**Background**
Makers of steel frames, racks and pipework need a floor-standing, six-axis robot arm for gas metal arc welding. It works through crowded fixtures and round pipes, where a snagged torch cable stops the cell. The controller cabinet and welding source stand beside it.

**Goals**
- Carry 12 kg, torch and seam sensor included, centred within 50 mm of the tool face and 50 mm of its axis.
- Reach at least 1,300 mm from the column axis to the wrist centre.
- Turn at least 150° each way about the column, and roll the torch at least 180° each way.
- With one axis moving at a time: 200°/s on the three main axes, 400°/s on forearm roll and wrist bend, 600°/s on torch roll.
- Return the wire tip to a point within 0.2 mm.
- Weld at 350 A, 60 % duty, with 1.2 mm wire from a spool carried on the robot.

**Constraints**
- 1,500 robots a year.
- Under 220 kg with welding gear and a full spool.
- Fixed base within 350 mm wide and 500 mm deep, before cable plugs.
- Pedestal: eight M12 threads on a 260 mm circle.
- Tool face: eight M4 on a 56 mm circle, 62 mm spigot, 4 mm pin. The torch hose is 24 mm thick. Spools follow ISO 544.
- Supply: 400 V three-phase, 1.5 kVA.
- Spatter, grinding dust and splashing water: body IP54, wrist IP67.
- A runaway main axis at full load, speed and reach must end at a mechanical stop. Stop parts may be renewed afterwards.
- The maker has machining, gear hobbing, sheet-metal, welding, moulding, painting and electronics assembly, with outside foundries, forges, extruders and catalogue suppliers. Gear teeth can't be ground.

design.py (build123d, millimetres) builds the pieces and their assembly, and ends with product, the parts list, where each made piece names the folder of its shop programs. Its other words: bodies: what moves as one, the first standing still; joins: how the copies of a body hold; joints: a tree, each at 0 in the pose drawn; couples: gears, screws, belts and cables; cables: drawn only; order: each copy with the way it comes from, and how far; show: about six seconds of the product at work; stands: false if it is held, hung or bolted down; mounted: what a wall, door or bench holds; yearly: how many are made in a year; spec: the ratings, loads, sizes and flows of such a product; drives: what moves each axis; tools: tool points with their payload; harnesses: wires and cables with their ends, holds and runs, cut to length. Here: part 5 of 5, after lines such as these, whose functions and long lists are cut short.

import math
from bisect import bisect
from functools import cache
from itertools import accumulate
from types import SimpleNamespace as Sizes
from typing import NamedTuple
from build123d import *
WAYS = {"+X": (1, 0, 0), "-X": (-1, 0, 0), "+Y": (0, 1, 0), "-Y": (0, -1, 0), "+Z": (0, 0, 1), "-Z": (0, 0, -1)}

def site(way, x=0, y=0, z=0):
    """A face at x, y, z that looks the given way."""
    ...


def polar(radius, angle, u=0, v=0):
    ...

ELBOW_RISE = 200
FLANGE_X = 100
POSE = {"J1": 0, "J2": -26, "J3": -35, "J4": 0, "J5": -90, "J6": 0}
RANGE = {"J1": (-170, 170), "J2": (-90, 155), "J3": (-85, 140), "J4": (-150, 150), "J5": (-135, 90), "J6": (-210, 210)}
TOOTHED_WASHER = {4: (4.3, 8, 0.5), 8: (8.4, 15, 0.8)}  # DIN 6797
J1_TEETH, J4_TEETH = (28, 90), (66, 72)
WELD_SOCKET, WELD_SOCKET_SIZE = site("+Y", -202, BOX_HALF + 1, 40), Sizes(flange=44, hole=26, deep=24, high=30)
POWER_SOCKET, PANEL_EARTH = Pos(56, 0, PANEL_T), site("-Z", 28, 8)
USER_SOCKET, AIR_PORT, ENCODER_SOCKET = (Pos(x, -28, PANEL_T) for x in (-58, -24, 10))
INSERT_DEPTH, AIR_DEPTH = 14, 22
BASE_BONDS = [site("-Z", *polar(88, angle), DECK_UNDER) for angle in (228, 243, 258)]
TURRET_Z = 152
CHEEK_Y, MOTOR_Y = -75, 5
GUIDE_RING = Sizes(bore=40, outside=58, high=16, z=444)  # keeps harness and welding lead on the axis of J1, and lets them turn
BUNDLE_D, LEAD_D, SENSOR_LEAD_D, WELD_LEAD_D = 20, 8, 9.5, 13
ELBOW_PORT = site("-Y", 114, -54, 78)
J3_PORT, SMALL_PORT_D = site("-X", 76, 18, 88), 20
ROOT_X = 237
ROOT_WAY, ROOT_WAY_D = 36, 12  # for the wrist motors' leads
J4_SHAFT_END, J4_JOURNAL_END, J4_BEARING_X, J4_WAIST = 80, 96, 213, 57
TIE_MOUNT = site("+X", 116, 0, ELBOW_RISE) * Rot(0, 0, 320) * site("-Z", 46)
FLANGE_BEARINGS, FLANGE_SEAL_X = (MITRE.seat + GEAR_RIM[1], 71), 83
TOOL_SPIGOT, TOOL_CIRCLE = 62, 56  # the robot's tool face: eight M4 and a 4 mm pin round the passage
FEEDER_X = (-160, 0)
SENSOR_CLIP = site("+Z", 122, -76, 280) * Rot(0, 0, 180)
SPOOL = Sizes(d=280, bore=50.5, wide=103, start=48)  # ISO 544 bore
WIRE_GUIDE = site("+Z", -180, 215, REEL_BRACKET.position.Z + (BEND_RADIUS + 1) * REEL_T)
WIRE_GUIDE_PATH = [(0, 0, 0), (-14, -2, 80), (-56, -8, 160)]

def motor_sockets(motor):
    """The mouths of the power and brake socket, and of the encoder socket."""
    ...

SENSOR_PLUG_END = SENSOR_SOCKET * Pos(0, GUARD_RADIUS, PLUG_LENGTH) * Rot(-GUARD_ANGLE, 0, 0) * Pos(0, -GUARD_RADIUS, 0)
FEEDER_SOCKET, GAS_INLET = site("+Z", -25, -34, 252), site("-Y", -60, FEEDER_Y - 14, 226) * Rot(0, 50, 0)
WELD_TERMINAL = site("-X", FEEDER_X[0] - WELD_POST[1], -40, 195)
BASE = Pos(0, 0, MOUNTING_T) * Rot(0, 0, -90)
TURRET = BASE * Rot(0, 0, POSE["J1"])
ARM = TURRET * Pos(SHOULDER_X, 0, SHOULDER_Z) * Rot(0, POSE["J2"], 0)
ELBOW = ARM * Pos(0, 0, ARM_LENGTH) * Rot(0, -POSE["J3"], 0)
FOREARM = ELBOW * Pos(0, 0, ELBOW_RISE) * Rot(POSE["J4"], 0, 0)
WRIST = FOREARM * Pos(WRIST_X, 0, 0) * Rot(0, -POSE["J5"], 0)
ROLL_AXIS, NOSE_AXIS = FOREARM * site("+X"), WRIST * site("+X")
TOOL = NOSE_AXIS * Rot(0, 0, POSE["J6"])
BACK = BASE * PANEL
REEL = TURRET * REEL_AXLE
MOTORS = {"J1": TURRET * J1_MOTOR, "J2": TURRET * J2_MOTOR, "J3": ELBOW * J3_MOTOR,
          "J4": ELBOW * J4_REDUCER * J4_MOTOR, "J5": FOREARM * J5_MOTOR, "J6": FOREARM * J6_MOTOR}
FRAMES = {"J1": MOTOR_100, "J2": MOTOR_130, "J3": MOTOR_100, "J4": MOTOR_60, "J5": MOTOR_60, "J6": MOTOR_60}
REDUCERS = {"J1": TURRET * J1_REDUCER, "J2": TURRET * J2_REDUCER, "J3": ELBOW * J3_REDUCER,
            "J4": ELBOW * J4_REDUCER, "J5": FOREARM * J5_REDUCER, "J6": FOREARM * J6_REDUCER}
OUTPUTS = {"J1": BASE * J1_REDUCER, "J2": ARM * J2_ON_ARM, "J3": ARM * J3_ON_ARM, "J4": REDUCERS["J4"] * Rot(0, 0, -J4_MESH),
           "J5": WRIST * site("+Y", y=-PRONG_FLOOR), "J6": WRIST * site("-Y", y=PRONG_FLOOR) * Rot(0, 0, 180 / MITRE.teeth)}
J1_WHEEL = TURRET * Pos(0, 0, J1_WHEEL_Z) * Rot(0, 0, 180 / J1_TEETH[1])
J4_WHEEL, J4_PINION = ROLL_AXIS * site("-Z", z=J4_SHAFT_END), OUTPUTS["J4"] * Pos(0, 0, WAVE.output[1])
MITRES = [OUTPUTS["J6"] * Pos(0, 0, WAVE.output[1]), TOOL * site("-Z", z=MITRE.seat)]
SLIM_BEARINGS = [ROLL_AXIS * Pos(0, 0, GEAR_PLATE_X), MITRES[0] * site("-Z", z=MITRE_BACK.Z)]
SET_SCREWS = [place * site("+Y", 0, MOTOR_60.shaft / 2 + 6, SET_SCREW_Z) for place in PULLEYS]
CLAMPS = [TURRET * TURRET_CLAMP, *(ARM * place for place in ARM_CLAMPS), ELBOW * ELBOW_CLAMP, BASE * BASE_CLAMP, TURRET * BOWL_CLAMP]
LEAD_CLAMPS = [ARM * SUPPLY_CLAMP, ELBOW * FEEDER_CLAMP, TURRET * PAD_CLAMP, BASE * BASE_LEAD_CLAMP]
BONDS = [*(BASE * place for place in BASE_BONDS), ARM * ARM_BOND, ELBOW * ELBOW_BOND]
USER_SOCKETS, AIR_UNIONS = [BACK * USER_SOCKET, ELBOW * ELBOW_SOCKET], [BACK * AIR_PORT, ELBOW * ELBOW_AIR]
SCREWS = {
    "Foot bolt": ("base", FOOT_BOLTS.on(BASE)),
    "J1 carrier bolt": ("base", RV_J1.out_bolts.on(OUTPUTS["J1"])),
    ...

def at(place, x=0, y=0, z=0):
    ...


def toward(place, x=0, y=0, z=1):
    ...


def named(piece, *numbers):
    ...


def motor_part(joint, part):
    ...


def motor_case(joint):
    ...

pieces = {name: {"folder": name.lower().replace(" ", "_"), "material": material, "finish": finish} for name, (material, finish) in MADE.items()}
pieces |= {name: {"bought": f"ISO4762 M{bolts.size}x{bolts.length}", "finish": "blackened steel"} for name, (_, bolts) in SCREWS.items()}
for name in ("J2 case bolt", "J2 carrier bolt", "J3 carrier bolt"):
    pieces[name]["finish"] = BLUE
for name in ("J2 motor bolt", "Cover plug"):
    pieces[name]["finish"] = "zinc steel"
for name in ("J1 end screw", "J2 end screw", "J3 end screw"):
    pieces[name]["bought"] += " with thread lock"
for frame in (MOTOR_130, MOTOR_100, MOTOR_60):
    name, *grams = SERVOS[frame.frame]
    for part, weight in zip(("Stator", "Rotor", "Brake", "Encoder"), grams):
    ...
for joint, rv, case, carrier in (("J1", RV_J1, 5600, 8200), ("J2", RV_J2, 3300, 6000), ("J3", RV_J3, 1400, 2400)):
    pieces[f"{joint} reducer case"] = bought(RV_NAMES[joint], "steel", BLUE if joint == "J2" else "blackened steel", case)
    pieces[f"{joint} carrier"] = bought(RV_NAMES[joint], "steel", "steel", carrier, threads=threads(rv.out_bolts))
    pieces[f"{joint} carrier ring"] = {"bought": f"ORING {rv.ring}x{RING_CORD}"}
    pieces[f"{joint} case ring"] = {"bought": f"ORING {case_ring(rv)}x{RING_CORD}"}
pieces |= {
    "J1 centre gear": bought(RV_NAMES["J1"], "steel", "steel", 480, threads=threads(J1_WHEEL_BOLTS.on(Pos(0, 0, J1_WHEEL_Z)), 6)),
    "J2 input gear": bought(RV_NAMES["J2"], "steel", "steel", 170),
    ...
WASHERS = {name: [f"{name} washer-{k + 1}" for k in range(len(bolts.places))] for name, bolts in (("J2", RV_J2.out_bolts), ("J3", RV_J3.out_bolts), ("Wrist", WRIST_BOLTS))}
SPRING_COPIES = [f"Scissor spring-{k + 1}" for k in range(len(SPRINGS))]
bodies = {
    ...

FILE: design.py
    "elbow": ["Elbow housing-1", "J3 reducer case-1", "J3 case ring-1", *motor_case("J3"), "Motor ring 100-2", "Elbow cap-1", "Gear plate-1", "Gear cover-1",
              "Bearing retainer-1", "Barrel seal-1", "Lip seal-1", "Motor adapter-1", "Circular spline-1", *motor_case("J4"), "Roller bearing outer-1",
              "Slim bearing outer-1", "Plate seal-1", "Zero plate-3", "Grease plug-6", "Harness clamp-4", "Cable clip-1", "Tie mount-1", "Harness grommet-1", "Lead grommet-1",
              "User socket-2", "User insert-2", "Air union-2", "Air nut-2", "Feeder bracket-1", "Wire feeder-1", "Feed motor-1", "Lead clamp-2",
              "Terminal washer-1", "Terminal boot-1", "Earth lock washer-5", *named("Dowel", 1, 2), *named("Diamond pin", 1, 2), *named("Grease plug", 7, 8)],

    "forearm": ["Forearm-1", "J4 shaft-1", "J4 wheel-1", "Clamp ring-1", "Roller bearing inner-1", "Slim bearing inner-1", "Left cover-1", "Right cover-1",
                *named("Cover gasket", 1, 2), *named("Motor plate", 1, 2), *named("Circular spline", 2, 3), *motor_case("J5"), *motor_case("J6"),
                "J5 belt-1", "J6 belt-1", "Drive shim-1", "Lead bush-1"],
    "wrist": ["Wrist body-1", "Flexspline-2", "Cheek cover-1", "Cable guide-1", "Mesh shim-1", "Flange housing-1", "Lip seal-2", *named("Ball bearing outer", 2, 3),
              "Cheek gasket-1", "Slim bearing outer-2", "Cheek seal-1", *named("Diamond pin", 3, 4), *named("Grease plug", 9, 10), *WASHERS["Wrist"]],
    "flange": ["Tool flange-1", "Preload shim-1", "Mitre gear-1", *named("Ball bearing inner", 2, 3), "Tool pin-1", "Torch adapter-1", "Torch mount-1", "Torch neck-1",
               "Gas nozzle-1", "Contact tip-1", *named("Sensor clamp", 1, 2, 3, 4), "Sensor plate-1", "Seam sensor-1", "Sensor plug-1", "Guide seal-1"],
    "J1 centre gear": ["J1 centre gear-1", "J1 wheel-1", "Ball bearing inner-1"],
    "J1 rotor": ["Rotor 100-1", "J1 pinion-1", "End washer-1"],
    "J2 rotor": ["Rotor 130-1", "J2 input gear-1"],
    "J3 rotor": ["Rotor 100-2", "J3 input gear-1"],
    "J4 pinion": ["Flexspline-1", "J4 pinion-1", "J4 scissor gear-1", *SPRING_COPIES],  # the scissor gear gives only by the teeth's play
    "J4 rotor": ["Rotor 60-1", "Hollow wave generator-1"],
    "J5 input": ["Wave generator-1", "Large pulley-2", "Set screw-3"],
    "J5 rotor": ["Rotor 60-2", "Small pulley-1", "Set screw-1"],
    "J6 gear": ["Flexspline-3", "Mitre drive gear-1", "Slim bearing inner-2"],
    "J6 input": ["Wave generator-2", "Large pulley-3", "Set screw-4"],
    "J6 rotor": ["Rotor 60-3", "Large pulley-1", "Set screw-2"],
    "reel": ["Reel hub-1", "Reel nut-1", "Spool-1", "Wire coil-1"],
}
for name, (rides_on, bolts) in SCREWS.items():
    for k in range(len(bolts.places)):
        bodies[rides_on if isinstance(rides_on, str) else rides_on[k]].append(f"{name}-{k + 1}")


def hinge(name, on, moves, place, **more):
    travel = {"range": [end - POSE[name] for end in RANGE[name]]} if name in RANGE else {}
    return {"name": name, "type": "hinge", "on": on, "moves": moves, "at": at(place), "axis": toward(place), **travel, **more}


joints = [
    hinge("J1", "base", "turret", TURRET * site("+Z", z=TURRET_Z)),
    hinge("J2", "turret", "lower arm", ARM * site("+Y", y=CHEEK_Y)),
    hinge("J3", "lower arm", "elbow", REDUCERS["J3"]),
    hinge("J4", "elbow", "forearm", ROLL_AXIS * Pos(0, 0, J4_BEARING_X)),
    hinge("J5", "forearm", "wrist", WRIST * site("-Y")),
    hinge("J6", "wrist", "flange", NOSE_AXIS * Pos(0, 0, FLANGE_BEARINGS[1])),
    *(hinge(name, on, name, place) for name, on, place in (
        ("J1 centre gear", "turret", J1_WHEEL), ("J1 rotor", "turret", MOTORS["J1"]), ("J2 rotor", "turret", MOTORS["J2"]),
        ("J3 rotor", "elbow", MOTORS["J3"]), ("J4 pinion", "elbow", J4_PINION), ("J4 rotor", "elbow", MOTORS["J4"]),
        ("J5 input", "forearm", REDUCERS["J5"]), ("J5 rotor", "forearm", MOTORS["J5"]), ("J6 gear", "wrist", MITRES[0]),
        ("J6 input", "forearm", REDUCERS["J6"]), ("J6 rotor", "forearm", MOTORS["J6"]))),
    hinge("reel", "turret", "reel", REEL, holds_by=["Reel axle-1", "Reel hub-1"]),  # the hub's own drag brake
]
couples = [
    {"follows": "J1 centre gear", "drive": "J1", "ratio": -32.54, "between": ["J1 centre gear-1", "J1 carrier-1"], "unit": True},
    {"follows": "J1 rotor", "drive": "J1 centre gear", "ratio": J1_TEETH[1] / J1_TEETH[0], "between": ["J1 pinion-1", "J1 wheel-1"]},
    {"follows": "J2 rotor", "drive": "J2", "ratio": -129, "between": ["J2 input gear-1", "J2 carrier-1"], "unit": True},
    {"follows": "J3 rotor", "drive": "J3", "ratio": -107.66, "between": ["J3 input gear-1", "J3 carrier-1"], "unit": True},
    {"follows": "J4 pinion", "drive": "J4", "ratio": J4_TEETH[1] / J4_TEETH[0], "between": ["J4 pinion-1", "J4 wheel-1"]},
    {"follows": "J4 rotor", "drive": "J4 pinion", "ratio": -50, "between": ["Hollow wave generator-1", "Flexspline-1"], "unit": True},
    {"follows": "J5 input", "drive": "J5", "ratio": 50, "between": ["Wave generator-1", "Flexspline-2"], "unit": True},
    {"follows": "J5 rotor", "drive": "J5 input", "between": ["Small pulley-1", "Large pulley-2"], "belt": "J5 belt-1"},
    {"follows": "J6 gear", "drive": "J6", "ratio": 1, "between": ["Mitre drive gear-1", "Mitre gear-1"]},
    {"follows": "J6 input", "drive": "J6 gear", "ratio": -50, "between": ["Wave generator-2", "Flexspline-3"], "unit": True},  # it also turns with J5
    {"follows": "J6 rotor", "drive": "J6 input", "between": ["Large pulley-1", "Large pulley-3"], "belt": "J6 belt-1"},
]
# Rated and peak torque in N m: the lesser of motor x ratio x efficiency (0.8 cycloidal, 0.7 to 0.75 strain wave) and the reducer's rating.
# Motors give 6.4, 3.2 and 0.64 N m, three times that at peak. The third figure is the speed in degrees a second, one axis at a time:
# where J5 and J6 turn together, the controller keeps the J6 motor within its 6000 rpm.
# Peak torque is for an emergency stop, when the J1 bearing takes 2310 of the 3528 N m that it may; programmed moves keep it under its running limit of 1764.
RATINGS = {"J1": (265, 800, 260), "J2": (660, 1960, 230), "J3": (245, 612, 260), "J4": (26, 78, 470), "J5": (28, 73, 470), "J6": (22, 66, 700)}
drives = [{"joint": joint, "by": [motor_part(joint, "Stator"), motor_part(joint, "Rotor")], "rated": rated, "peak": peak, "speed": speed, "brake": True,
           **({"with": "J5"} if joint == "J6" else {})} for joint, (rated, peak, speed) in RATINGS.items()]
joins = [[a, b, "press"] for a, b in (
    ("Tube seal-1", "Turret-1"), ("Barrel seal-1", "Bearing retainer-1"), ("Lip seal-1", "Gear cover-1"), ("Lip seal-2", "Flange housing-1"),
    ("Stop pin-1", "Base-1"), ("Core plug-1", "Lower arm-1"), ("Core plug-2", "Lower arm-1"), ("Cable guide-1", "Wrist body-1"), ("Tool pin-1", "Tool flange-1"),
    ("Foot dowel-1", "Mounting plate-1"), ("Dowel-1", "Elbow housing-1"), ("Dowel-2", "Gear plate-1"),  # m6 pins in reamed holes, drawn at their nominal size
    ("Harness grommet-1", "Elbow housing-1"), ("Lead grommet-1", "Elbow housing-1"), ("Lead bush-1", "Forearm-1"), ("Terminal boot-1", "Wire feeder-1"),
    ("Tube bush-1", "Cable tube-1"), ("Tube bush-2", "Cable tube-1"), ("Dust boot-1", "Tube bush-1"), ("J3 stop pin-1", "Lower arm-1"),
    ("Foot diamond pin-1", "Mounting plate-1"), ("Diamond pin-1", "Elbow housing-1"), ("Diamond pin-2", "Gear plate-1"),
    ("Diamond pin-3", "Wrist body-1"), ("Diamond pin-4", "Wrist body-1"),
    ("Ball bearing outer-1", "Turret-1"), ("Ball bearing inner-1", "J1 centre gear-1"), ("Slim bearing outer-1", "Gear plate-1"), ("Plate seal-1", "Gear plate-1"),
    ("Roller bearing inner-1", "J4 shaft-1"), ("Roller bearing outer-1", "Elbow housing-1"),
    ("Slim bearing outer-2", "Wrist body-1"), ("Slim bearing inner-2", "Mitre drive gear-1"), ("Cheek seal-1", "Wrist body-1"),
    ("Ball bearing outer-2", "Flange housing-1"), ("Ball bearing outer-3", "Flange housing-1"))]


def put(names, place=None, way="+Z", travel=60):
    """A step of assembly: the copies come in from that side of a place."""
    return {"put": [names] if isinstance(names, str) else names, **({"from": toward(place, *WAYS[way]), "travel": travel} if place is not None else {})}


def led_in(name, place, *moves):
    """A step whose way in has a corner; the moves lead from the copy's seat outward."""
    return {"put": [name], "path": [at(Pos(-place.position) * place, *move) for move in moves]}


def screw_in(name, *numbers):
    bolts = SCREWS[name][1]
    numbers = numbers or range(1, len(bolts.places) + 1)
    return put(named(name, *numbers), bolts.places[numbers[0] - 1], travel=bolts.length + 2)


def bench(name, *steps):
    return {"group": name, "steps": list(steps)}


def servo(joint):
    return [*motor_case(joint), motor_part(joint, "Rotor")]


def bearing(kind, number):
    return [f"{kind} bearing inner-{number}", f"{kind} bearing outer-{number}"]


def reducer(joint, *more):
    """A cycloidal reducer, with the O-ring stretched into the groove of its pilot."""
    return [put([f"{joint} reducer case-1", f"{joint} carrier-1", *more]), {"put": [f"{joint} case ring-1"], "in_place": "opened"}]


def main_motor(joint, *gear):
    place = MOTORS[joint]
    return [bench(f"{joint} motor", put(servo(joint)), *(put(copy, place) for copy in (motor_part(joint, "Motor ring"), *gear)), screw_in(f"{joint} end screw")),
            put(f"@{joint} motor", place, "-Z", 80), screw_in(f"{joint} motor bolt")]


def belt_drive(joint, number, pulley):
    place, driven = MOTORS[joint], f"Large pulley-{number + 1}"
    return [bench(f"{joint} motor", put(servo(joint)), put(f"Motor plate-{number}", place), screw_in(f"{joint} motor screw"), put(pulley, place),
                  put(f"Set screw-{number}", SET_SCREWS[number - 1], travel=16)),
            put(f"@{joint} motor", place, travel=130), screw_in(f"{joint} plate screw"),
            put(f"{joint} belt-1", place, travel=30), put(driven, place, travel=30), put(f"Set screw-{number + 2}", SET_SCREWS[number + 1], travel=16)]


def closed(clamp, place, screw):
    """A clamp is spread, put round its bundle, and screwed down."""
    return [put(clamp, place, travel=20), screw_in("Clamp screw", screw)]


def bulkhead(number, socket_screws):
    socket, union = USER_SOCKETS[number - 1], AIR_UNIONS[number - 1]
    return [put([f"User socket-{number}", f"User insert-{number}"], socket), screw_in(socket_screws),
            put(f"Air union-{number}", union), put(f"Air nut-{number}", union, "-Z", 25)]


order = [
    put("Base-1"), put("Stop pin-1", BASE), put("Grease plug-1", BASE, "+Y", 20), put("Earth bolt washer-1", BASE), screw_in("Earth bolt"),
    bench("J1 reducer", *reducer("J1", "J1 centre gear-1"), put("J1 wheel-1", TURRET), screw_in("J1 wheel screw"),
          put(bearing("Ball", 1), TURRET), put("J1 carrier ring-1", OUTPUTS["J1"])),
    bench("turret", put("Turret-1"), put("@J1 reducer", REDUCERS["J1"], travel=80), screw_in("J1 case bolt")),
    put("@turret", TURRET), screw_in("J1 carrier bolt"), put("Tube ring-1", BASE, "-Z", 100),
    put("Cable tube-1", BASE, "-Z", 240), screw_in("Tube screw"), put("Tube seal-1", TURRET, travel=30),
    put("Tube bush-1", BASE), put("Tube bush-2", BASE, "-Z", 100), put("Dust boot-1", BASE),
    put(named("Grease plug", 2, 3), TURRET, travel=20), *main_motor("J1", "J1 pinion-1", "End washer-1"),
    bench("stand", put("Harness bracket-1"), put("Guide ring-1", TURRET, "-Y"), screw_in("Guide ring screw")),
    put("@stand", TURRET, travel=160), screw_in("Harness bracket screw"),
    bench("J2 reducer", *reducer("J2")),
    put("@J2 reducer", REDUCERS["J2"]), screw_in("J2 case bolt"), put("J2 carrier ring-1", REDUCERS["J2"]), *main_motor("J2", "J2 input gear-1"),
    put("Zero block-1", TURRET), put("Zero plate-4", TURRET), screw_in("Zero block screw"), put(named("J2 buffer", 1, 2), TURRET, "-Y"), screw_in("J2 buffer screw"),
    bench("lower arm", put("Lower arm-1"), put([*named("Core plug", 1, 2), "J3 stop pin-1", *named("Zero plate", 1, 2)], ARM, "+Y"),
          screw_in("Zero plate screw", 1, 2, 3, 4), put(named("Grease plug", 4, 5), ARM, "-Y")),
    put("@lower arm", ARM, "-Y"), put(WASHERS["J2"], ARM, "-Y"), screw_in("J2 carrier bolt"),
    bench("J4 shaft", put("J4 shaft-1"), put(bearing("Roller", 1), ROLL_AXIS, "-Z", 150), put("Clamp ring-1", ROLL_AXIS, "-Z", 150),
          screw_in("Clamp ring screw"),
          # The wrist's harness goes through the shaft's bare head here, in the open; the slit bush follows it.
          led_in("Lead bush-1", FOREARM, (-58, 0, 0), (0, 0, 40))),
    bench("gear plate", put("Gear plate-1"), put("Plate seal-1", ELBOW, "+X"), put(["Dowel-2", "Diamond pin-2"], ELBOW, "-X"), *bulkhead(2, "Elbow socket screw"),
          put(["Circular spline-1", "Flexspline-1", "Hollow wave generator-1"], ELBOW, "+X"), put("Motor adapter-1", ELBOW, "+X"), screw_in("J4 case screw"),
          put(servo("J4"), ELBOW, "+X"), screw_in("J4 motor screw"), put("J4 scissor gear-1", J4_PINION), put(SPRING_COPIES, J4_PINION),
          put("J4 pinion-1", J4_PINION), screw_in("J4 pinion screw")),
    bench("J3 reducer", *reducer("J3")),
    bench("elbow", put("Elbow housing-1"), put("@J3 reducer", REDUCERS["J3"], travel=80), screw_in("J3 case bolt"),
          put("J3 carrier ring-1", REDUCERS["J3"]), put(["Grease plug-6", "Zero plate-3"], ELBOW, "-Z", 30), screw_in("Zero plate screw", 5, 6),
          put(["Tie mount-1", "Dowel-1", "Diamond pin-1"], ELBOW, "-X"), screw_in("Tie mount screw"), screw_in("Box screw"),
          put("@J4 shaft", ROLL_AXIS, travel=160), put("Bearing retainer-1", ROLL_AXIS), screw_in("Retainer screw"), put("Barrel seal-1", ROLL_AXIS)),
    put("@elbow", ARM, "+Y"), put(WASHERS["J3"], ARM, "-Y"), screw_in("J3 carrier bolt"), *main_motor("J3", "J3 input gear-1"),
    # The arm's harness is drawn up through cable tube, tunnel and the elbow's bare ports here; then come its slit grommets, clamps and earth screws.
    put("Harness grommet-1", ELBOW * ELBOW_PORT, travel=20), put("Lead grommet-1", ELBOW * J3_PORT, travel=20),
    led_in("Harness clamp-6", TURRET, (0, 0, 110), (-20, 16, 0), (0, 0, 250)), put("Clamp screw-6", TURRET, travel=360),
    *(step for k in (5, 1, 2, 3, 4) for step in closed(f"Harness clamp-{k}", CLAMPS[k - 1], k)),
    *(step for k, place in enumerate(BONDS, 1) for step in (put(f"Earth lock washer-{k}", place, travel=100), screw_in("Bonding screw", k))),
    bench("forearm", put("Forearm-1"), screw_in("Prong screw")),
    put("@forearm", ROLL_AXIS), screw_in("Root bolt"),
    # The diamond pin of J5 is pressed into the bare wrist body, over an anvil in the cable slot; the reducer only slips onto it.
    bench("wrist", put("Wrist body-1"), put("Diamond pin-3", WRIST, "-Y", 20), put("Cable guide-1", NOSE_AXIS, travel=70),
          put(named("Grease plug", 9, 10), WRIST, "-Z", 20), put("Diamond pin-4", NOSE_AXIS)),
    put("@wrist", FOREARM, "+X", 140), put(["Circular spline-2", "Flexspline-2", "Wave generator-1"], FOREARM, "-Y"), screw_in("J5 case screw"),
    put(WASHERS["Wrist"], FOREARM, "+Y", 130), screw_in("Wrist screw"),
    *(led_in(name, WRIST, (0, -5, 0), (-90, 0, 0)) for name in ("Cheek gasket-1", "Cheek cover-1")), screw_in("Cheek cover screw"),
    bench("J6 gear", put("Mitre drive gear-1"), put(bearing("Slim", 2), SLIM_BEARINGS[1]), put("Cheek seal-1", SLIM_BEARINGS[1])),
    bench("J6 reducer", put(["Circular spline-3", "Flexspline-3", "Wave generator-2"]), put("@J6 gear", MITRES[0]), screw_in("J6 gear screw")),
    # Two loose half rings behind the seal push it and the bearing into the cheek, and are drawn out through the fork's gap.
    put("Drive shim-1", FOREARM, "+Y"), put("@J6 reducer", FOREARM, "+Y"), screw_in("J6 case screw"),
    bench("flange", put("Flange housing-1"), put(bearing("Ball", 3), TOOL), put("Preload shim-1", TOOL), put("Tool flange-1", TOOL),
          put(bearing("Ball", 2), TOOL, "-Z"), put("Mitre gear-1", MITRES[1]),
          screw_in("Flange gear screw"), put("Lip seal-2", TOOL), put("Tool pin-1", TOOL), {"put": ["Guide seal-1"], "in_place": "opened"}),
    put("Mesh shim-1", TOOL), put("@flange", TOOL), screw_in("Nose screw"),
    *belt_drive("J5", 1, "Small pulley-1"), *belt_drive("J6", 2, "Large pulley-1"),
    put("@gear plate", ELBOW, "-X", 120), put(bearing("Slim", 1), ELBOW, "-X"), screw_in("Gear plate screw"),
    put("J4 wheel-1", J4_WHEEL), screw_in("J4 wheel screw"),
    put("Gear cover-1", ELBOW, "-X"), screw_in("Gear cover screw"), put(["Lip seal-1", *named("Grease plug", 7, 8)], ELBOW, "-X"),
    bench("connector plate", put("Connector plate-1"), put(["Power socket-1", "Power insert-1"], BACK), screw_in("Power socket screw"), *bulkhead(1, "Base socket screw"),
          put(["Encoder socket-1", "Encoder insert-1"], BACK), screw_in("Encoder socket screw"),
          put(named("Standoff", 1, 2, 3, 4), BACK, "-Z"), screw_in("Standoff screw"), put("Encoder board-1", BACK, "-Z"), screw_in("Board screw"),
          put("Earth lock washer-6", BACK, "-Z"), screw_in("Earth screw")),  # the plate stands before the box, within reach of its leads
    put("@connector plate", BACK), screw_in("Panel screw"), put("Battery gasket-1", BACK), put("Battery cover-1", BACK), screw_in("Battery cover screw"),
    put("Elbow cap-1", ELBOW, "+Y"), screw_in("Elbow cap screw"),
    put("Cover gasket-1", FOREARM, "-Y"), put("Right cover-1", FOREARM, "-Y"), screw_in("Right cover screw"),
    put("Cover gasket-2", FOREARM, "+Y"), put("Left cover-1", FOREARM, "+Y"), screw_in("Left cover screw"), screw_in("Cover plug"),
    put("Feeder bracket-1", ELBOW), screw_in("Feeder foot screw"), put(["Wire feeder-1", "Feed motor-1"], ELBOW, travel=100), screw_in("Feeder screw"),
    # The welding lead is fed in here, lug first, through the box's wall and up the cable tube; its socket follows it.
    put("Weld socket-1", BASE, "+Y"), screw_in("Weld socket screw"), *closed("Lead clamp-4", LEAD_CLAMPS[3], 9),
    put("Clamp spacer-1", TURRET), put("Lead clamp-3", TURRET), screw_in("Pad clamp screw"),
    *closed("Lead clamp-1", LEAD_CLAMPS[0], 7), *closed("Lead clamp-2", LEAD_CLAMPS[1], 8),
    bench("terminal", put("Weld terminal-1"), put("Terminal washer-1", ELBOW, "+X")), put("@terminal", ELBOW, "-X"),
    {"put": ["Terminal boot-1"], "in_place": "opened"},
    bench("reel holder", put("Reel bracket-1"), put(["Reel axle-1", "Reel hub-1"], REEL), screw_in("Reel axle bolt"), put("Wire guide-1", TURRET),
          put("Guide nut-1", TURRET, "-Z", 20)),
    put("@reel holder", REEL), screw_in("Reel bracket bolt"), put(["Spool-1", "Wire coil-1"], REEL, travel=210), put("Reel nut-1", REEL, travel=110),
    put("Torch adapter-1", TOOL), screw_in("Tool screw"), put(["Torch mount-1", "Torch neck-1", "Gas nozzle-1", "Contact tip-1"], TOOL),
    *(led_in(f"Torch screw-{k + 1}", TOOL * Rot(0, 0, 90 * k), (0, 0, 20), (300, 0, 0)) for k in range(4)),
    bench("sensor", put("Sensor plate-1"), put("Seam sensor-1", TOOL, "-X"), screw_in("Sensor screw")),
    put(named("Sensor clamp", 1, 2), TOOL, "-X"), put(named("Sensor clamp", 3, 4), TOOL, "+X"), put("@sensor", TOOL, "-X"), screw_in("Sensor clamp screw"),
    led_in("Sensor plug-1", TOOL, (0, 0, -10), (-200, 0, 0)), *closed("Cable clip-1", ELBOW, 10),
    bench("mounting plate", put("Mounting plate-1"), put(["Foot dowel-1", "Foot diamond pin-1"], BASE)),
    put("@mounting plate", BASE, "-Z"), *(led_in(f"Foot bolt-{k}", BASE, (0, 0, 50), (0, 320 * (-1) ** k, 0)) for k in (1, 2, 3, 4)),
]


# ================================================================ wiring
# Rails, all from the controller's cabinet. Through the power socket:
#   six servo amplifiers, 400 V three-phase: J1 and J3 2.2 A, J2 4.2 A, J4 to J6 0.6 A; three times that at peak;
#     the cabinet fuses them, and each amplifier trips on its motor's overload
#   six brake outputs, 24 V, 0.9 A at most; the cabinet's stop circuit cuts amplifiers and brake outputs, and the brakes fall in
#   protective earth, 4 mm2 from the leading contact to the base casting, which also has the site's M8 earth bolt;
#     from the base 4 mm2 to the elbow, which carries the feeder, and a lead each to the connector plate, the lower arm and every motor
# Through the encoder socket: 5 V 0.6 A and six RS-485 pairs, by way of the encoder board, whose 3.6 V cell keeps the turn counts.
#   Each screen's drain wire has a pin in every plug; the board joins them, and earths them through its four brass standoffs.
# Through the user socket: feed motor 24 V 3.8 A with its encoder and gas valve, and the seam sensor, 24 V 0.25 A with two data pairs.
#   Encoder and crash loop, arc sense, and seam sensor each have a screened cable; the screens lie all round on the shells of the M23 plugs.
# The welding current comes by its own socket and lead, up through J1 and then outside the arm; the shielding gas takes the arm's inner hose.
def encoder_pins(joint):
    return "+5V", "GND", f"{joint}_D+", f"{joint}_D-", "VBAT", "GND", "SCREEN"


CONTROLLER_PINS = ("+5V", "GND", "+5V", "GND", *(net for joint in RANGE for net in encoder_pins(joint)[2:4]), "SCREEN")
WRIST_JOINTS = ("J5", "J6")
FIRST_BRAKE_CONTACT = 21  # the phases take contacts 1 to 18 of the power socket, and two stay empty
MOTOR_WIRES = {130: ("AWG18", 4.2, 0.9), 100: ("AWG20", 2.2, 0.6), 60: ("AWG22", 0.6, 0.3)}  # size, motor amps, brake amps
FEEDER_POWER = [("FEED+", "red", 3.8), ("FEED-", "black", 3.8), ("GAS+", "orange", 0.3), ("GAS-", "grey", 0.3), ("USER_PE", "green-yellow", 0)]
FEEDER_GAUGES = (20, 20, 24, 24, 18)
FEEDER_PAIRS = [("TACHO_5V", "pink", 0.05), ("TACHO_A", "white", 0.01), ("TACHO_0V", "blue", 0.05), ("TACHO_B", "brown", 0.01),
                ("CRASH_1", "yellow", 0.02), ("CRASH_2", "violet", 0.02)]
ARC_SENSE = [("ARC_SENSE", "green", 0.01)]
FEEDER_CORES = FEEDER_PAIRS + ARC_SENSE + FEEDER_POWER
SENSOR_CORES = [("SEAM_24V", "brown", 0.25), ("SEAM_0V", "blue", 0.25), ("SEAM_TX+", "white", 0.02), ("SEAM_TX-", "green", 0.02),
                ("SEAM_RX+", "yellow", 0.02), ("SEAM_RX-", "grey", 0.02), ("SEAM_SCREEN", "black", 0)]
USER_PINS = {net: str(pin) for pin, (net, *_) in enumerate(FEEDER_CORES + SENSOR_CORES, 1)}  # 12 is the leading earth contact


def plug(on, by, mouth, **more):
    return {"on": on, "by": by, "at": at(mouth), "out": toward(mouth), "row": toward(mouth, 0, 1, 0), **more}


def insert(socket, copy, by, place):
    return plug(socket, by, place * site("-Z", z=-INSERT_DEPTH), drawn=copy)


def earth_lug(screw, place, out):
    return {"on": screw, "by": "ring M4", "at": at(place, z=TOOTHED_WASHER[4][2]), "out": out, "row": toward(place), "after": screw}


def hold(frame, point, along, **how):
    return {**how, "at": at(frame, *point), "along": toward(frame, *along)}


def clamped(piece, places, bore):
    """Each clamp is closed at its own step."""
    return {f"clamp{k}": hold(place, (0, 0, bore / 2 + 3), (1, 0, 0), by=f"{piece}-{k}", after=f"{piece}-{k}") for k, place in enumerate(places, 1)}


def led(frame, *points):
    return [at(frame, *point) for point in points]


def covered(cover, *via):
    return {"via": list(via), "cover": cover}


def motor_ends(joint):
    motor = FRAMES[joint]
    power, encoder = (MOTORS[joint] * mouth for mouth in motor_sockets(motor))
    marked = {"keyed": f"sleeve marked {joint}, and the length of its branch"}
    if joint in WRIST_JOINTS:  # their crimped contacts pass the lead way, and are clicked into the housings at the motor's window
        marked |= {"fitted_in_place": True}
    if motor.sockets:
        angled = {"exit": toward(MOTORS[joint], 0, {"J1": 1, "J2": 1, "J3": -1}[joint], 0), "row": toward(MOTORS[joint]), **marked}
        return {f"{joint}power": plug(motor_part(joint, "Brake"), f"M{motor.sockets[0]} 6", power, **angled),
                f"{joint}encoder": plug(motor_part(joint, "Encoder"), "M12 8", encoder, **angled)}
    return {f"{joint}power": plug(motor_part(joint, "Encoder"), "Micro-Fit 2x3", power, **marked),
            f"{joint}encoder": plug(motor_part(joint, "Encoder"), "JST GH 7", encoder, **marked)}


def pins(end, first, count):
    return [f"{end}.{pin}" for pin in range(first, first + count)]


def motor_wires(joint, starts, ends):
    """Three phases, earth and the two brake leads, in fine-stranded wire."""
    size, amps, brake = MOTOR_WIRES[FRAMES[joint].frame]
    lines = [*((f"{joint}_{phase}", size, colour, amps) for phase, colour in zip("UVW", ("brown", "black", "grey"))),
             ("PE", size, "green-yellow", 0), (f"{joint}_BRAKE+", "AWG24", "red", brake), (f"{joint}_BRAKE-", "AWG24", "blue", brake)]
    return [[net, start, end, f"{gauge} PTFE flex {colour}", load] for (net, gauge, colour, load), start, end in zip(lines, starts, ends)]


def encoder_cable(joint, start, end, first=(1, 1)):
    cores = zip(encoder_pins(joint), ("red", "black", "white", "blue", "orange", "brown", "grey"))
    return {"kind": "7x0.08 screened robot cable", "d": 3.8, "from": start, "to": end,  # three pairs and the drain wire
            "cores": [[net, str(first[0] + k), str(first[1] + k), colour, 0.1] for k, (net, colour) in enumerate(cores)]}


def earth_wire(start, end, size):
    return ["PE", start, end, f"{size} mm2 PTFE flex green-yellow"]


def wrist_plugs(other, way):
    """One half of the two plug pairs that part the wrist's harness from the arm's, behind the elbow's cap."""
    return {name: {"by": kind, "body": "elbow", "mates": f"{other}.{name}", "at": at(ELBOW, x, 20, 86), "out": toward(ELBOW, 0, 0.4 * way, way), "row": toward(ELBOW, 1, 0, 0),
                   "after": "Harness grommet-1"}
            for name, kind, x in (("motors", "Micro-Fit 2x6", 104), ("encoders", "DF11 2x7", 126))}


def arm_harness():
    """Motors, brakes, encoders, earth, the user's conductors and the gas hose, from the connector plate to the elbow."""
    ends = {"power": insert("Power socket-1", "Power insert-1", "heavy-duty 33", BACK * POWER_SOCKET),  # 33 is the earth contact
            "signal": insert("Encoder socket-1", "Encoder insert-1", "M23 17", BACK * ENCODER_SOCKET),
            "link": {"board": "Encoder board-1", "ref": "J7"},
            "earth": earth_lug("Earth screw-1", BACK * PANEL_EARTH, toward(BASE, 0.3, 0, -1)),
            "star": {"by": "splice", "at": at(BASE, -198, -8, 62), "along": toward(BASE, 1, 0, -0.3)},
            **wrist_plugs("Wrist", -1)}
    ways = [toward(BASE, -1, 0.2, -0.8)] * len(BASE_BONDS) + [toward(ARM), toward(ELBOW, -0.4, -1, 0)]
    ends |= {f"bond{k}": earth_lug(f"Bonding screw-{k}", place, way) for k, (place, way) in enumerate(zip(BONDS, ways), 1)}
    for k, (socket, union) in enumerate(zip(USER_SOCKETS, AIR_UNIONS), 1):
        ends[f"user{k}"] = insert(f"User socket-{k}", f"User insert-{k}", "M23 19", socket)
        ends[f"air{k}"] = plug(f"Air union-{k}", "fitting", union * site("-Z", z=-AIR_DEPTH))
    wires = [earth_wire("power.33", "bond3.1", 4), earth_wire("bond1.1", "bond5.1", 4), earth_wire("bond2.1", "star.1", 4),
             earth_wire("star.1", "earth.1", 1.5), earth_wire("star.1", "bond4.1", 1.5)]
    leads = [{"kind": "17x0.14 screened twisted pair cable", "d": 6, "from": "signal", "to": "link",  # eight pairs and the drain wire
              "cores": [[net, str(pin), str(pin), {"+5V": "red", "GND": "black", "SCREEN": "grey"}.get(net, ("blue", "white")[pin % 2]), 0.3 if pin <= 4 else 0.02]
                        for pin, net in enumerate(CONTROLLER_PINS, 1)]}]
    for k, joint in enumerate(RANGE):
        ends[f"{joint}board"] = {"board": "Encoder board-1", "ref": joint, "keyed": f"sleeve marked {joint}, and the length of its branch"}
        starts = [*pins("power", 1 + 3 * k, 3), "star.1", *pins("power", FIRST_BRAKE_CONTACT + 2 * k, 2)]
        if joint in WRIST_JOINTS:
            n = WRIST_JOINTS.index(joint)
            wires += motor_wires(joint, starts, pins("motors", 1 + 6 * n, 6))
            leads.append(encoder_cable(joint, f"{joint}board", "encoders", (1, 1 + 7 * n)))
        else:
            ends |= motor_ends(joint)
            wires += motor_wires(joint, starts, pins(f"{joint}power", 1, 6))
            leads.append(encoder_cable(joint, f"{joint}board", f"{joint}encoder"))
    for end in ("user2", "J3power"):  # their contacts are crimped on the bench, and clicked in at the open gear plate and beyond the lead port
        ends[end]["fitted_in_place"] = True
    wires += [[net, f"user1.{USER_PINS[net]}", f"user2.{USER_PINS[net]}", f"AWG{gauge} PTFE flex {colour}", amps]
              for (net, colour, amps), gauge in zip(FEEDER_POWER, FEEDER_GAUGES)]
    leads += [{"kind": kind, "d": d, "from": "user1", "to": "user2", "cores": [[net, USER_PINS[net], USER_PINS[net], *rest] for net, *rest in cores]}
              for kind, d, cores in (("6x0.14 screened twisted pair robot cable", 4.2, FEEDER_PAIRS), ("1x0.25 screened robot cable", 2.6, ARC_SENSE),
                                     ("7x0.08 screened robot cable", 3.8, SENSOR_CORES))]
    leads.append({"kind": "white PU hose", "d": 8, "from": "air1", "to": "air2"})
    holds = {"plate": hold(BASE, (-148, -20, 32), (1, 0.1, -0.2)), **clamped("Harness clamp", CLAMPS, BUNDLE_D),
             "port": hold(ELBOW * ELBOW_PORT, (0, 0, -4), (0, 0, -1), by="Harness grommet-1", after="Harness grommet-1"),
             "J3port": hold(ELBOW * J3_PORT, (0, 0, 0), (0, 0, 1), by="Lead grommet-1", after="Lead grommet-1"),
             "J1fork": hold(TURRET, (-8, 66, 335), (-1, 0.4, 0)),
             "J2fork": hold(TURRET, (66, 116, 345), (-0.3, 0.5, 1)),
             "J3fork": hold(ELBOW, (14, 88, 112), (-0.7, 1, 0))}
    strut = led(ELBOW, (120, -5, 105), (112, -40, 134))
    arch = led(BASE, (-20, -8, 36), (6, 0, 100)) + led(TURRET, (7, 0, 265), (7, 0, GUIDE_RING.z), (5, 52, 540), (6, 108, 450), (18, 104, 290))
    runs = [covered("braid", "power", 175, "plate"), covered("braid", "user1", 175, "plate"), ["air1", 135, "plate"], ["signal", 135, "link"],
            ["plate", 60, "star"], ["star", 110, "earth"],
            *(["plate", length, at(BASE, -100, -60, 44 - 6 * k), f"bond{k}"] for k, length in enumerate((110, 135, 160), 1)),
            *([f"{joint}board", 185 - 8 * k, "plate"] for k, joint in enumerate(RANGE)),
            covered("tape", "plate", 64, "clamp5"),
            # J1 twists a metre of loose leads, 170 degrees a metre at most: up the axis, through the guide ring, and down in a wide arch.
            ["clamp5", 1000, *arch, "clamp6"],
            covered("white spiral", "clamp6", 190, *led(TURRET, (82, 0, 240), (50, -30, 264), (14, -46, 286)), "clamp1"),
            covered("braid", "clamp6", 215, *led(TURRET, (98, 20, 270), (66, 46, 322)), "J1fork"), covered("sleeve", "J1fork", 82, "J1power"), ["J1fork", 82, "J1encoder"],
            covered("braid", "clamp6", 230, *led(TURRET, (112, 22, 252), (122, 68, 280)), "J2fork"), covered("sleeve", "J2fork", 102, "J2power"), ["J2fork", 112, "J2encoder"],
            # Outside the castings, the spiral wrap lies over a closed sleeve; only the wrap is listed
            covered("white spiral", "clamp1", 445, *led(TURRET, (5, -170, 295), (20, -210, 360), (45, -190, 450)), "clamp2"),
            ["clamp2", 60, at(ARM, -82, -142, 162), "bond4"],
            covered("white spiral", "clamp2", 400, *led(ARM, (-70, -147, 200), (-84, -146, 320), (-66, -142, 450)), "clamp3"),
            covered("grey spiral", "clamp3", 450, *led(ARM, (-20, -175, 610), (15, -220, 685)), *led(ELBOW, (85, -220, 95)), "clamp4"),
            covered("grey spiral", "clamp4", 94, "port"),
            ["port", 90, "J3port"], covered("grey spiral", "J3port", 110, "J3fork"), covered("sleeve", "J3fork", 80, "J3power"), ["J3fork", 100, "J3encoder"],
            covered("sleeve", "port", 285, *strut, at(ELBOW, 150, -85, 136), "J4power"), ["port", 290, *strut, at(ELBOW, 150, -110, 136), "J4encoder"],
            covered("braid", "port", 405, *strut, *led(ELBOW, (125, -150, 150), (135, -155, 220)), "user2"),
            ["port", 450, *led(ELBOW, (140, 0, 100), (112, -40, 134), (130, -130, 138), (165, -155, 190), (155, -120, 250)), "air2"],
            ["port", 420, *strut, *led(ELBOW, (118, -145, 145), (118, -145, 215), (116, -85, 238)), "bond5"],
            ["port", 80, "motors"], ["port", 80, "encoders"]]
    return {"name": "Arm", "after": "J3 motor bolt-4", "ends": ends, "holds": holds, "runs": runs, "wires": wires, "cables": leads}


def wrist_harness():
    """The two wrist motors: from the elbow's cap round the J4 shaft, and through the forearm's duct."""
    ends, wires, leads = wrist_plugs("Arm", 1), [], []
    for n, joint in enumerate(WRIST_JOINTS):
        ends |= motor_ends(joint)
        wires += motor_wires(joint, pins("motors", 1 + 6 * n, 6), pins(f"{joint}power", 1, 6))
        leads.append(encoder_cable(joint, "encoders", f"{joint}encoder", (1 + 7 * n, 1)))
    holds = {"roll": hold(ELBOW * TIE_MOUNT, (0, 0, 11), (0, -1, 0), tie="Tie mount-1", after="Barrel seal-1"),
             "root": hold(FOREARM, (ROOT_X, 0, ROOT_WAY), (1, 0, 0), by="Lead bush-1", after="Lead bush-1"),
             "fork": hold(FOREARM, (345, 0, 46), (0.5, 0, 1), body="forearm")}
    annulus = [at(ROLL_AXIS, *polar(43, angle), x) for angle, x in ((15, 116), (62, 128), (88, 160))]
    runs = [["motors", 90, "roll"], ["encoders", 90, "roll"], covered("braid", "roll", 280, *annulus, "root"),
            covered("braid", "root", 112, at(FOREARM, 315, 0, 37), "fork"),
            *(["fork", length, f"{joint}{end}"] for joint in WRIST_JOINTS for end, length in (("power", 55), ("encoder", 80)))]
    return {"name": "Wrist", "after": "Clamp ring screw-8", "ends": ends, "holds": holds, "runs": runs, "wires": wires, "cables": leads}


harnesses = [
    arm_harness(),
    wrist_harness(),
    {"name": "Feeder and sensor", "after": "Sensor plug-1",
     "ends": {"elbow": plug("User insert-2", "M23 19", USER_SOCKETS[1] * Pos(0, 0, 20), exit=toward(ELBOW, 0, 1, 0.7), row=toward(ELBOW, 0, -0.7, 1)),
              "feeder": plug("Wire feeder-1", "M23 12", ELBOW * FEEDER_SOCKET, exit=toward(ELBOW, 1, -0.4, 0), row=toward(ELBOW, 0.4, 1, 0)),
              "sensor": plug("Seam sensor-1", "M12 8", TOOL * SENSOR_PLUG_END, drawn="Sensor plug-1")},
     "holds": clamped("Cable clip", [ELBOW * SENSOR_CLIP], SENSOR_LEAD_D),
     "runs": [["elbow", 122, "feeder"],
              ["elbow", 142, "clamp1"],
              ["clamp1", 1180, *led(ELBOW, (215, -90, 290), (250, -108, 234), (242, -126, 128), (262, -126, 27), (340, -114, -38), (430, -100, -99),
                                          (400, -139, -183), (300, -174, -99), (350, -150, 4), (510, -115, 55)), "sensor"]],
     "cables": [{"kind": "12x0.25 hybrid robot cable, signal pairs screened", "d": 9, "from": "elbow", "to": "feeder",
                 "cores": [[net, USER_PINS[net], USER_PINS[net], colour + " 0.75 mm2" * ((net, colour, amps) in FEEDER_POWER), amps]
                           for net, colour, amps in FEEDER_CORES]},
                {"kind": "7x0.34 screened robot torsion cable, for 450 degrees a metre", "d": SENSOR_LEAD_D, "from": "elbow", "to": "sensor",
                 "cores": [[net, USER_PINS[net], str(pin), *rest] for pin, (net, *rest) in enumerate(SENSOR_CORES, 1)]}]},
    {"name": "Welding supply", "after": "Feeder screw-4",
     "ends": {"stud": {"on": "Weld terminal-1", "by": "ring M8", "at": at(ELBOW * WELD_TERMINAL), "out": toward(ELBOW, 0, 0, -1), "row": toward(ELBOW * WELD_TERMINAL),
                       "after": "@terminal"},
              "socket": plug("Weld socket-1", "ferrule", BASE * WELD_SOCKET * site("-Z", z=-WELD_SOCKET_SIZE.deep), after="Weld socket-1")},
     "holds": clamped("Lead clamp", LEAD_CLAMPS, WELD_LEAD_D),
     "runs": [["stud", 58, "clamp2"], ["clamp2", 680, at(ELBOW, -170, -90, 10), at(ARM, -130, -270, 620), "clamp1"],
              ["clamp1", 900, *led(TURRET, (-90, -230, 660), (-130, -290, 440), (-150, -220, 250)), "clamp3"],
              ["clamp3", 1000, *led(TURRET, (-188, 50, 330), (-165, 60, 450), (-80, 25, 525), (-11, 0, GUIDE_RING.z), (-11, 0, 265)),
               *led(BASE, (-11, 2, 100), (-34, 10, 42)), "clamp4"],
              ["clamp4", 152, "socket"]],
     "wires": [["WELD+", "stud.1", "socket.1", "70 mm2 flex black", 270]]},  # H01N2-E welding lead; 270 A rms is 350 A at 60 % duty
    {"name": "Gas",
     "ends": {"elbow": plug("Air union-2", "fitting", AIR_UNIONS[1] * Pos(0, 0, 16)), "feeder": plug("Wire feeder-1", "fitting", ELBOW * GAS_INLET)},
     "runs": [["elbow", 145, "feeder"]],
     "cables": [{"kind": "black PU hose", "d": 9.5, "from": "elbow", "to": "feeder"}]},
]
cables = [  # bought ready-made and drawn without their end couplings
    {"d": 8, "finish": "#c8203c plastic", "through": [  # wire conduit, 1.8 m, in a free loop; its ends at reel and feeder come 1.46 m apart at most
        ["turret", at(TURRET * WIRE_GUIDE, *WIRE_GUIDE_PATH[-1]), toward(TURRET, -1, 0, 0.3)], ["turret", at(TURRET, -870, 230, 800), toward(TURRET, -0.8, -0.6, 0.2)],
        ["elbow", at(TURRET, -920, -30, 1055), toward(TURRET, 0.4, -0.3, 1)], ["elbow", at(ELBOW, FEEDER_X[0] - 40, 0, ELBOW_RISE), toward(ELBOW, 1, 0, 0)]]},
    {"d": 24, "finish": "black rubber", "through": [  # the torch's own hose, with wire liner, current, gas and crash loop, through the hollow J4 and J6
        ["elbow", at(ELBOW, FEEDER_X[1] + 22, 0, ELBOW_RISE), toward(ROLL_AXIS)], ["forearm", at(FOREARM, ROOT_X + 20), toward(ROLL_AXIS)],
        ["forearm", at(FOREARM, 380, 0, -8), toward(ROLL_AXIS)], ["forearm", at(FOREARM, 590, 0, 58), toward(ROLL_AXIS)],
        ["wrist", at(WRIST, 8, 0, 11), toward(NOSE_AXIS)], ["flange", at(TOOL, z=150), toward(TOOL)]]},
]

product = {
    "name": "Six-axis hollow-wrist arc welding robot",
    "yearly": 1500,
    "pieces": pieces, "bodies": bodies, "joins": joins, "joints": joints, "couples": couples, "drives": drives, "order": order,
    "harnesses": harnesses, "cables": cables,
    "tools": [{"on": "Tool flange-1", "at": at(TOOL, z=FLANGE_X), "payload_kg": 12}],
    "stands": False, "mounted": ["Mounting plate-1"],  # the pedestal's column under it is left out
    "spec": {"grams": 180000, "volts": 400, "watts": 1500,  # the arm's 150 kg, the 14.5 kg plate, and an estimated 15.5 kg of welding gear; 1.5 kVA
             "mates": [["Tool flange-1", f"PCD {TOOL_CIRCLE}"]],
             "loads": [{"on": "Tool flange-1", "newtons": 120, "way": [0, 0, -1], "at": at(TOOL, z=FLANGE_X)},  # payload, a full spool, a hand on the feeder
                       {"on": "Reel axle-1", "newtons": 160, "way": [0, 0, -1], "at": at(REEL, z=SPOOL.start + SPOOL.wide / 2)},
                       {"on": "Wire feeder-1", "newtons": 200, "way": toward(ELBOW, 0, 1, 0), "at": at(ELBOW, FEEDER_X[0] / 2, 0, ELBOW_RISE)}]},
    "show": [
        {"move": {"J1": 18, "J2": 72, "J3": 71, "J4": 6, "J5": -9, "J6": 108}, "seconds": 1.1},
        {"move": {"J1": 18, "J2": 65, "J3": 49, "J4": 6, "J5": 5, "J6": 107}, "seconds": 0.4},
        {"move": {"J1": 29, "J2": 65, "J3": 50, "J4": -6, "J5": 5, "J6": 75}, "seconds": 0.6, "steady": True},
        {"move": {"J1": 38, "J2": 53, "J3": 31, "J4": -16, "J5": 17, "J6": 44}, "seconds": 0.6, "steady": True},
        {"move": {"J1": 41, "J2": 34, "J3": 7, "J4": -24, "J5": 34, "J6": 10}, "seconds": 0.6, "steady": True},
        {"move": {"J1": 33, "J2": 17, "J3": -10, "J4": -17, "J5": 51, "J6": -45}, "seconds": 0.6, "steady": True},
        {"move": {"J1": 15, "J2": 16, "J3": -10, "J4": 16, "J5": 52, "J6": -131}, "seconds": 0.6, "steady": True},
        {"move": {"J1": 13, "J2": 8, "J3": -6, "J4": 14, "J5": 39, "J6": -130}, "seconds": 0.4},
        {"move": {"J1": 0, "J2": 0, "J3": 0, "J4": 0, "J5": 0, "J6": 0}, "seconds": 1.1},
    ],
}
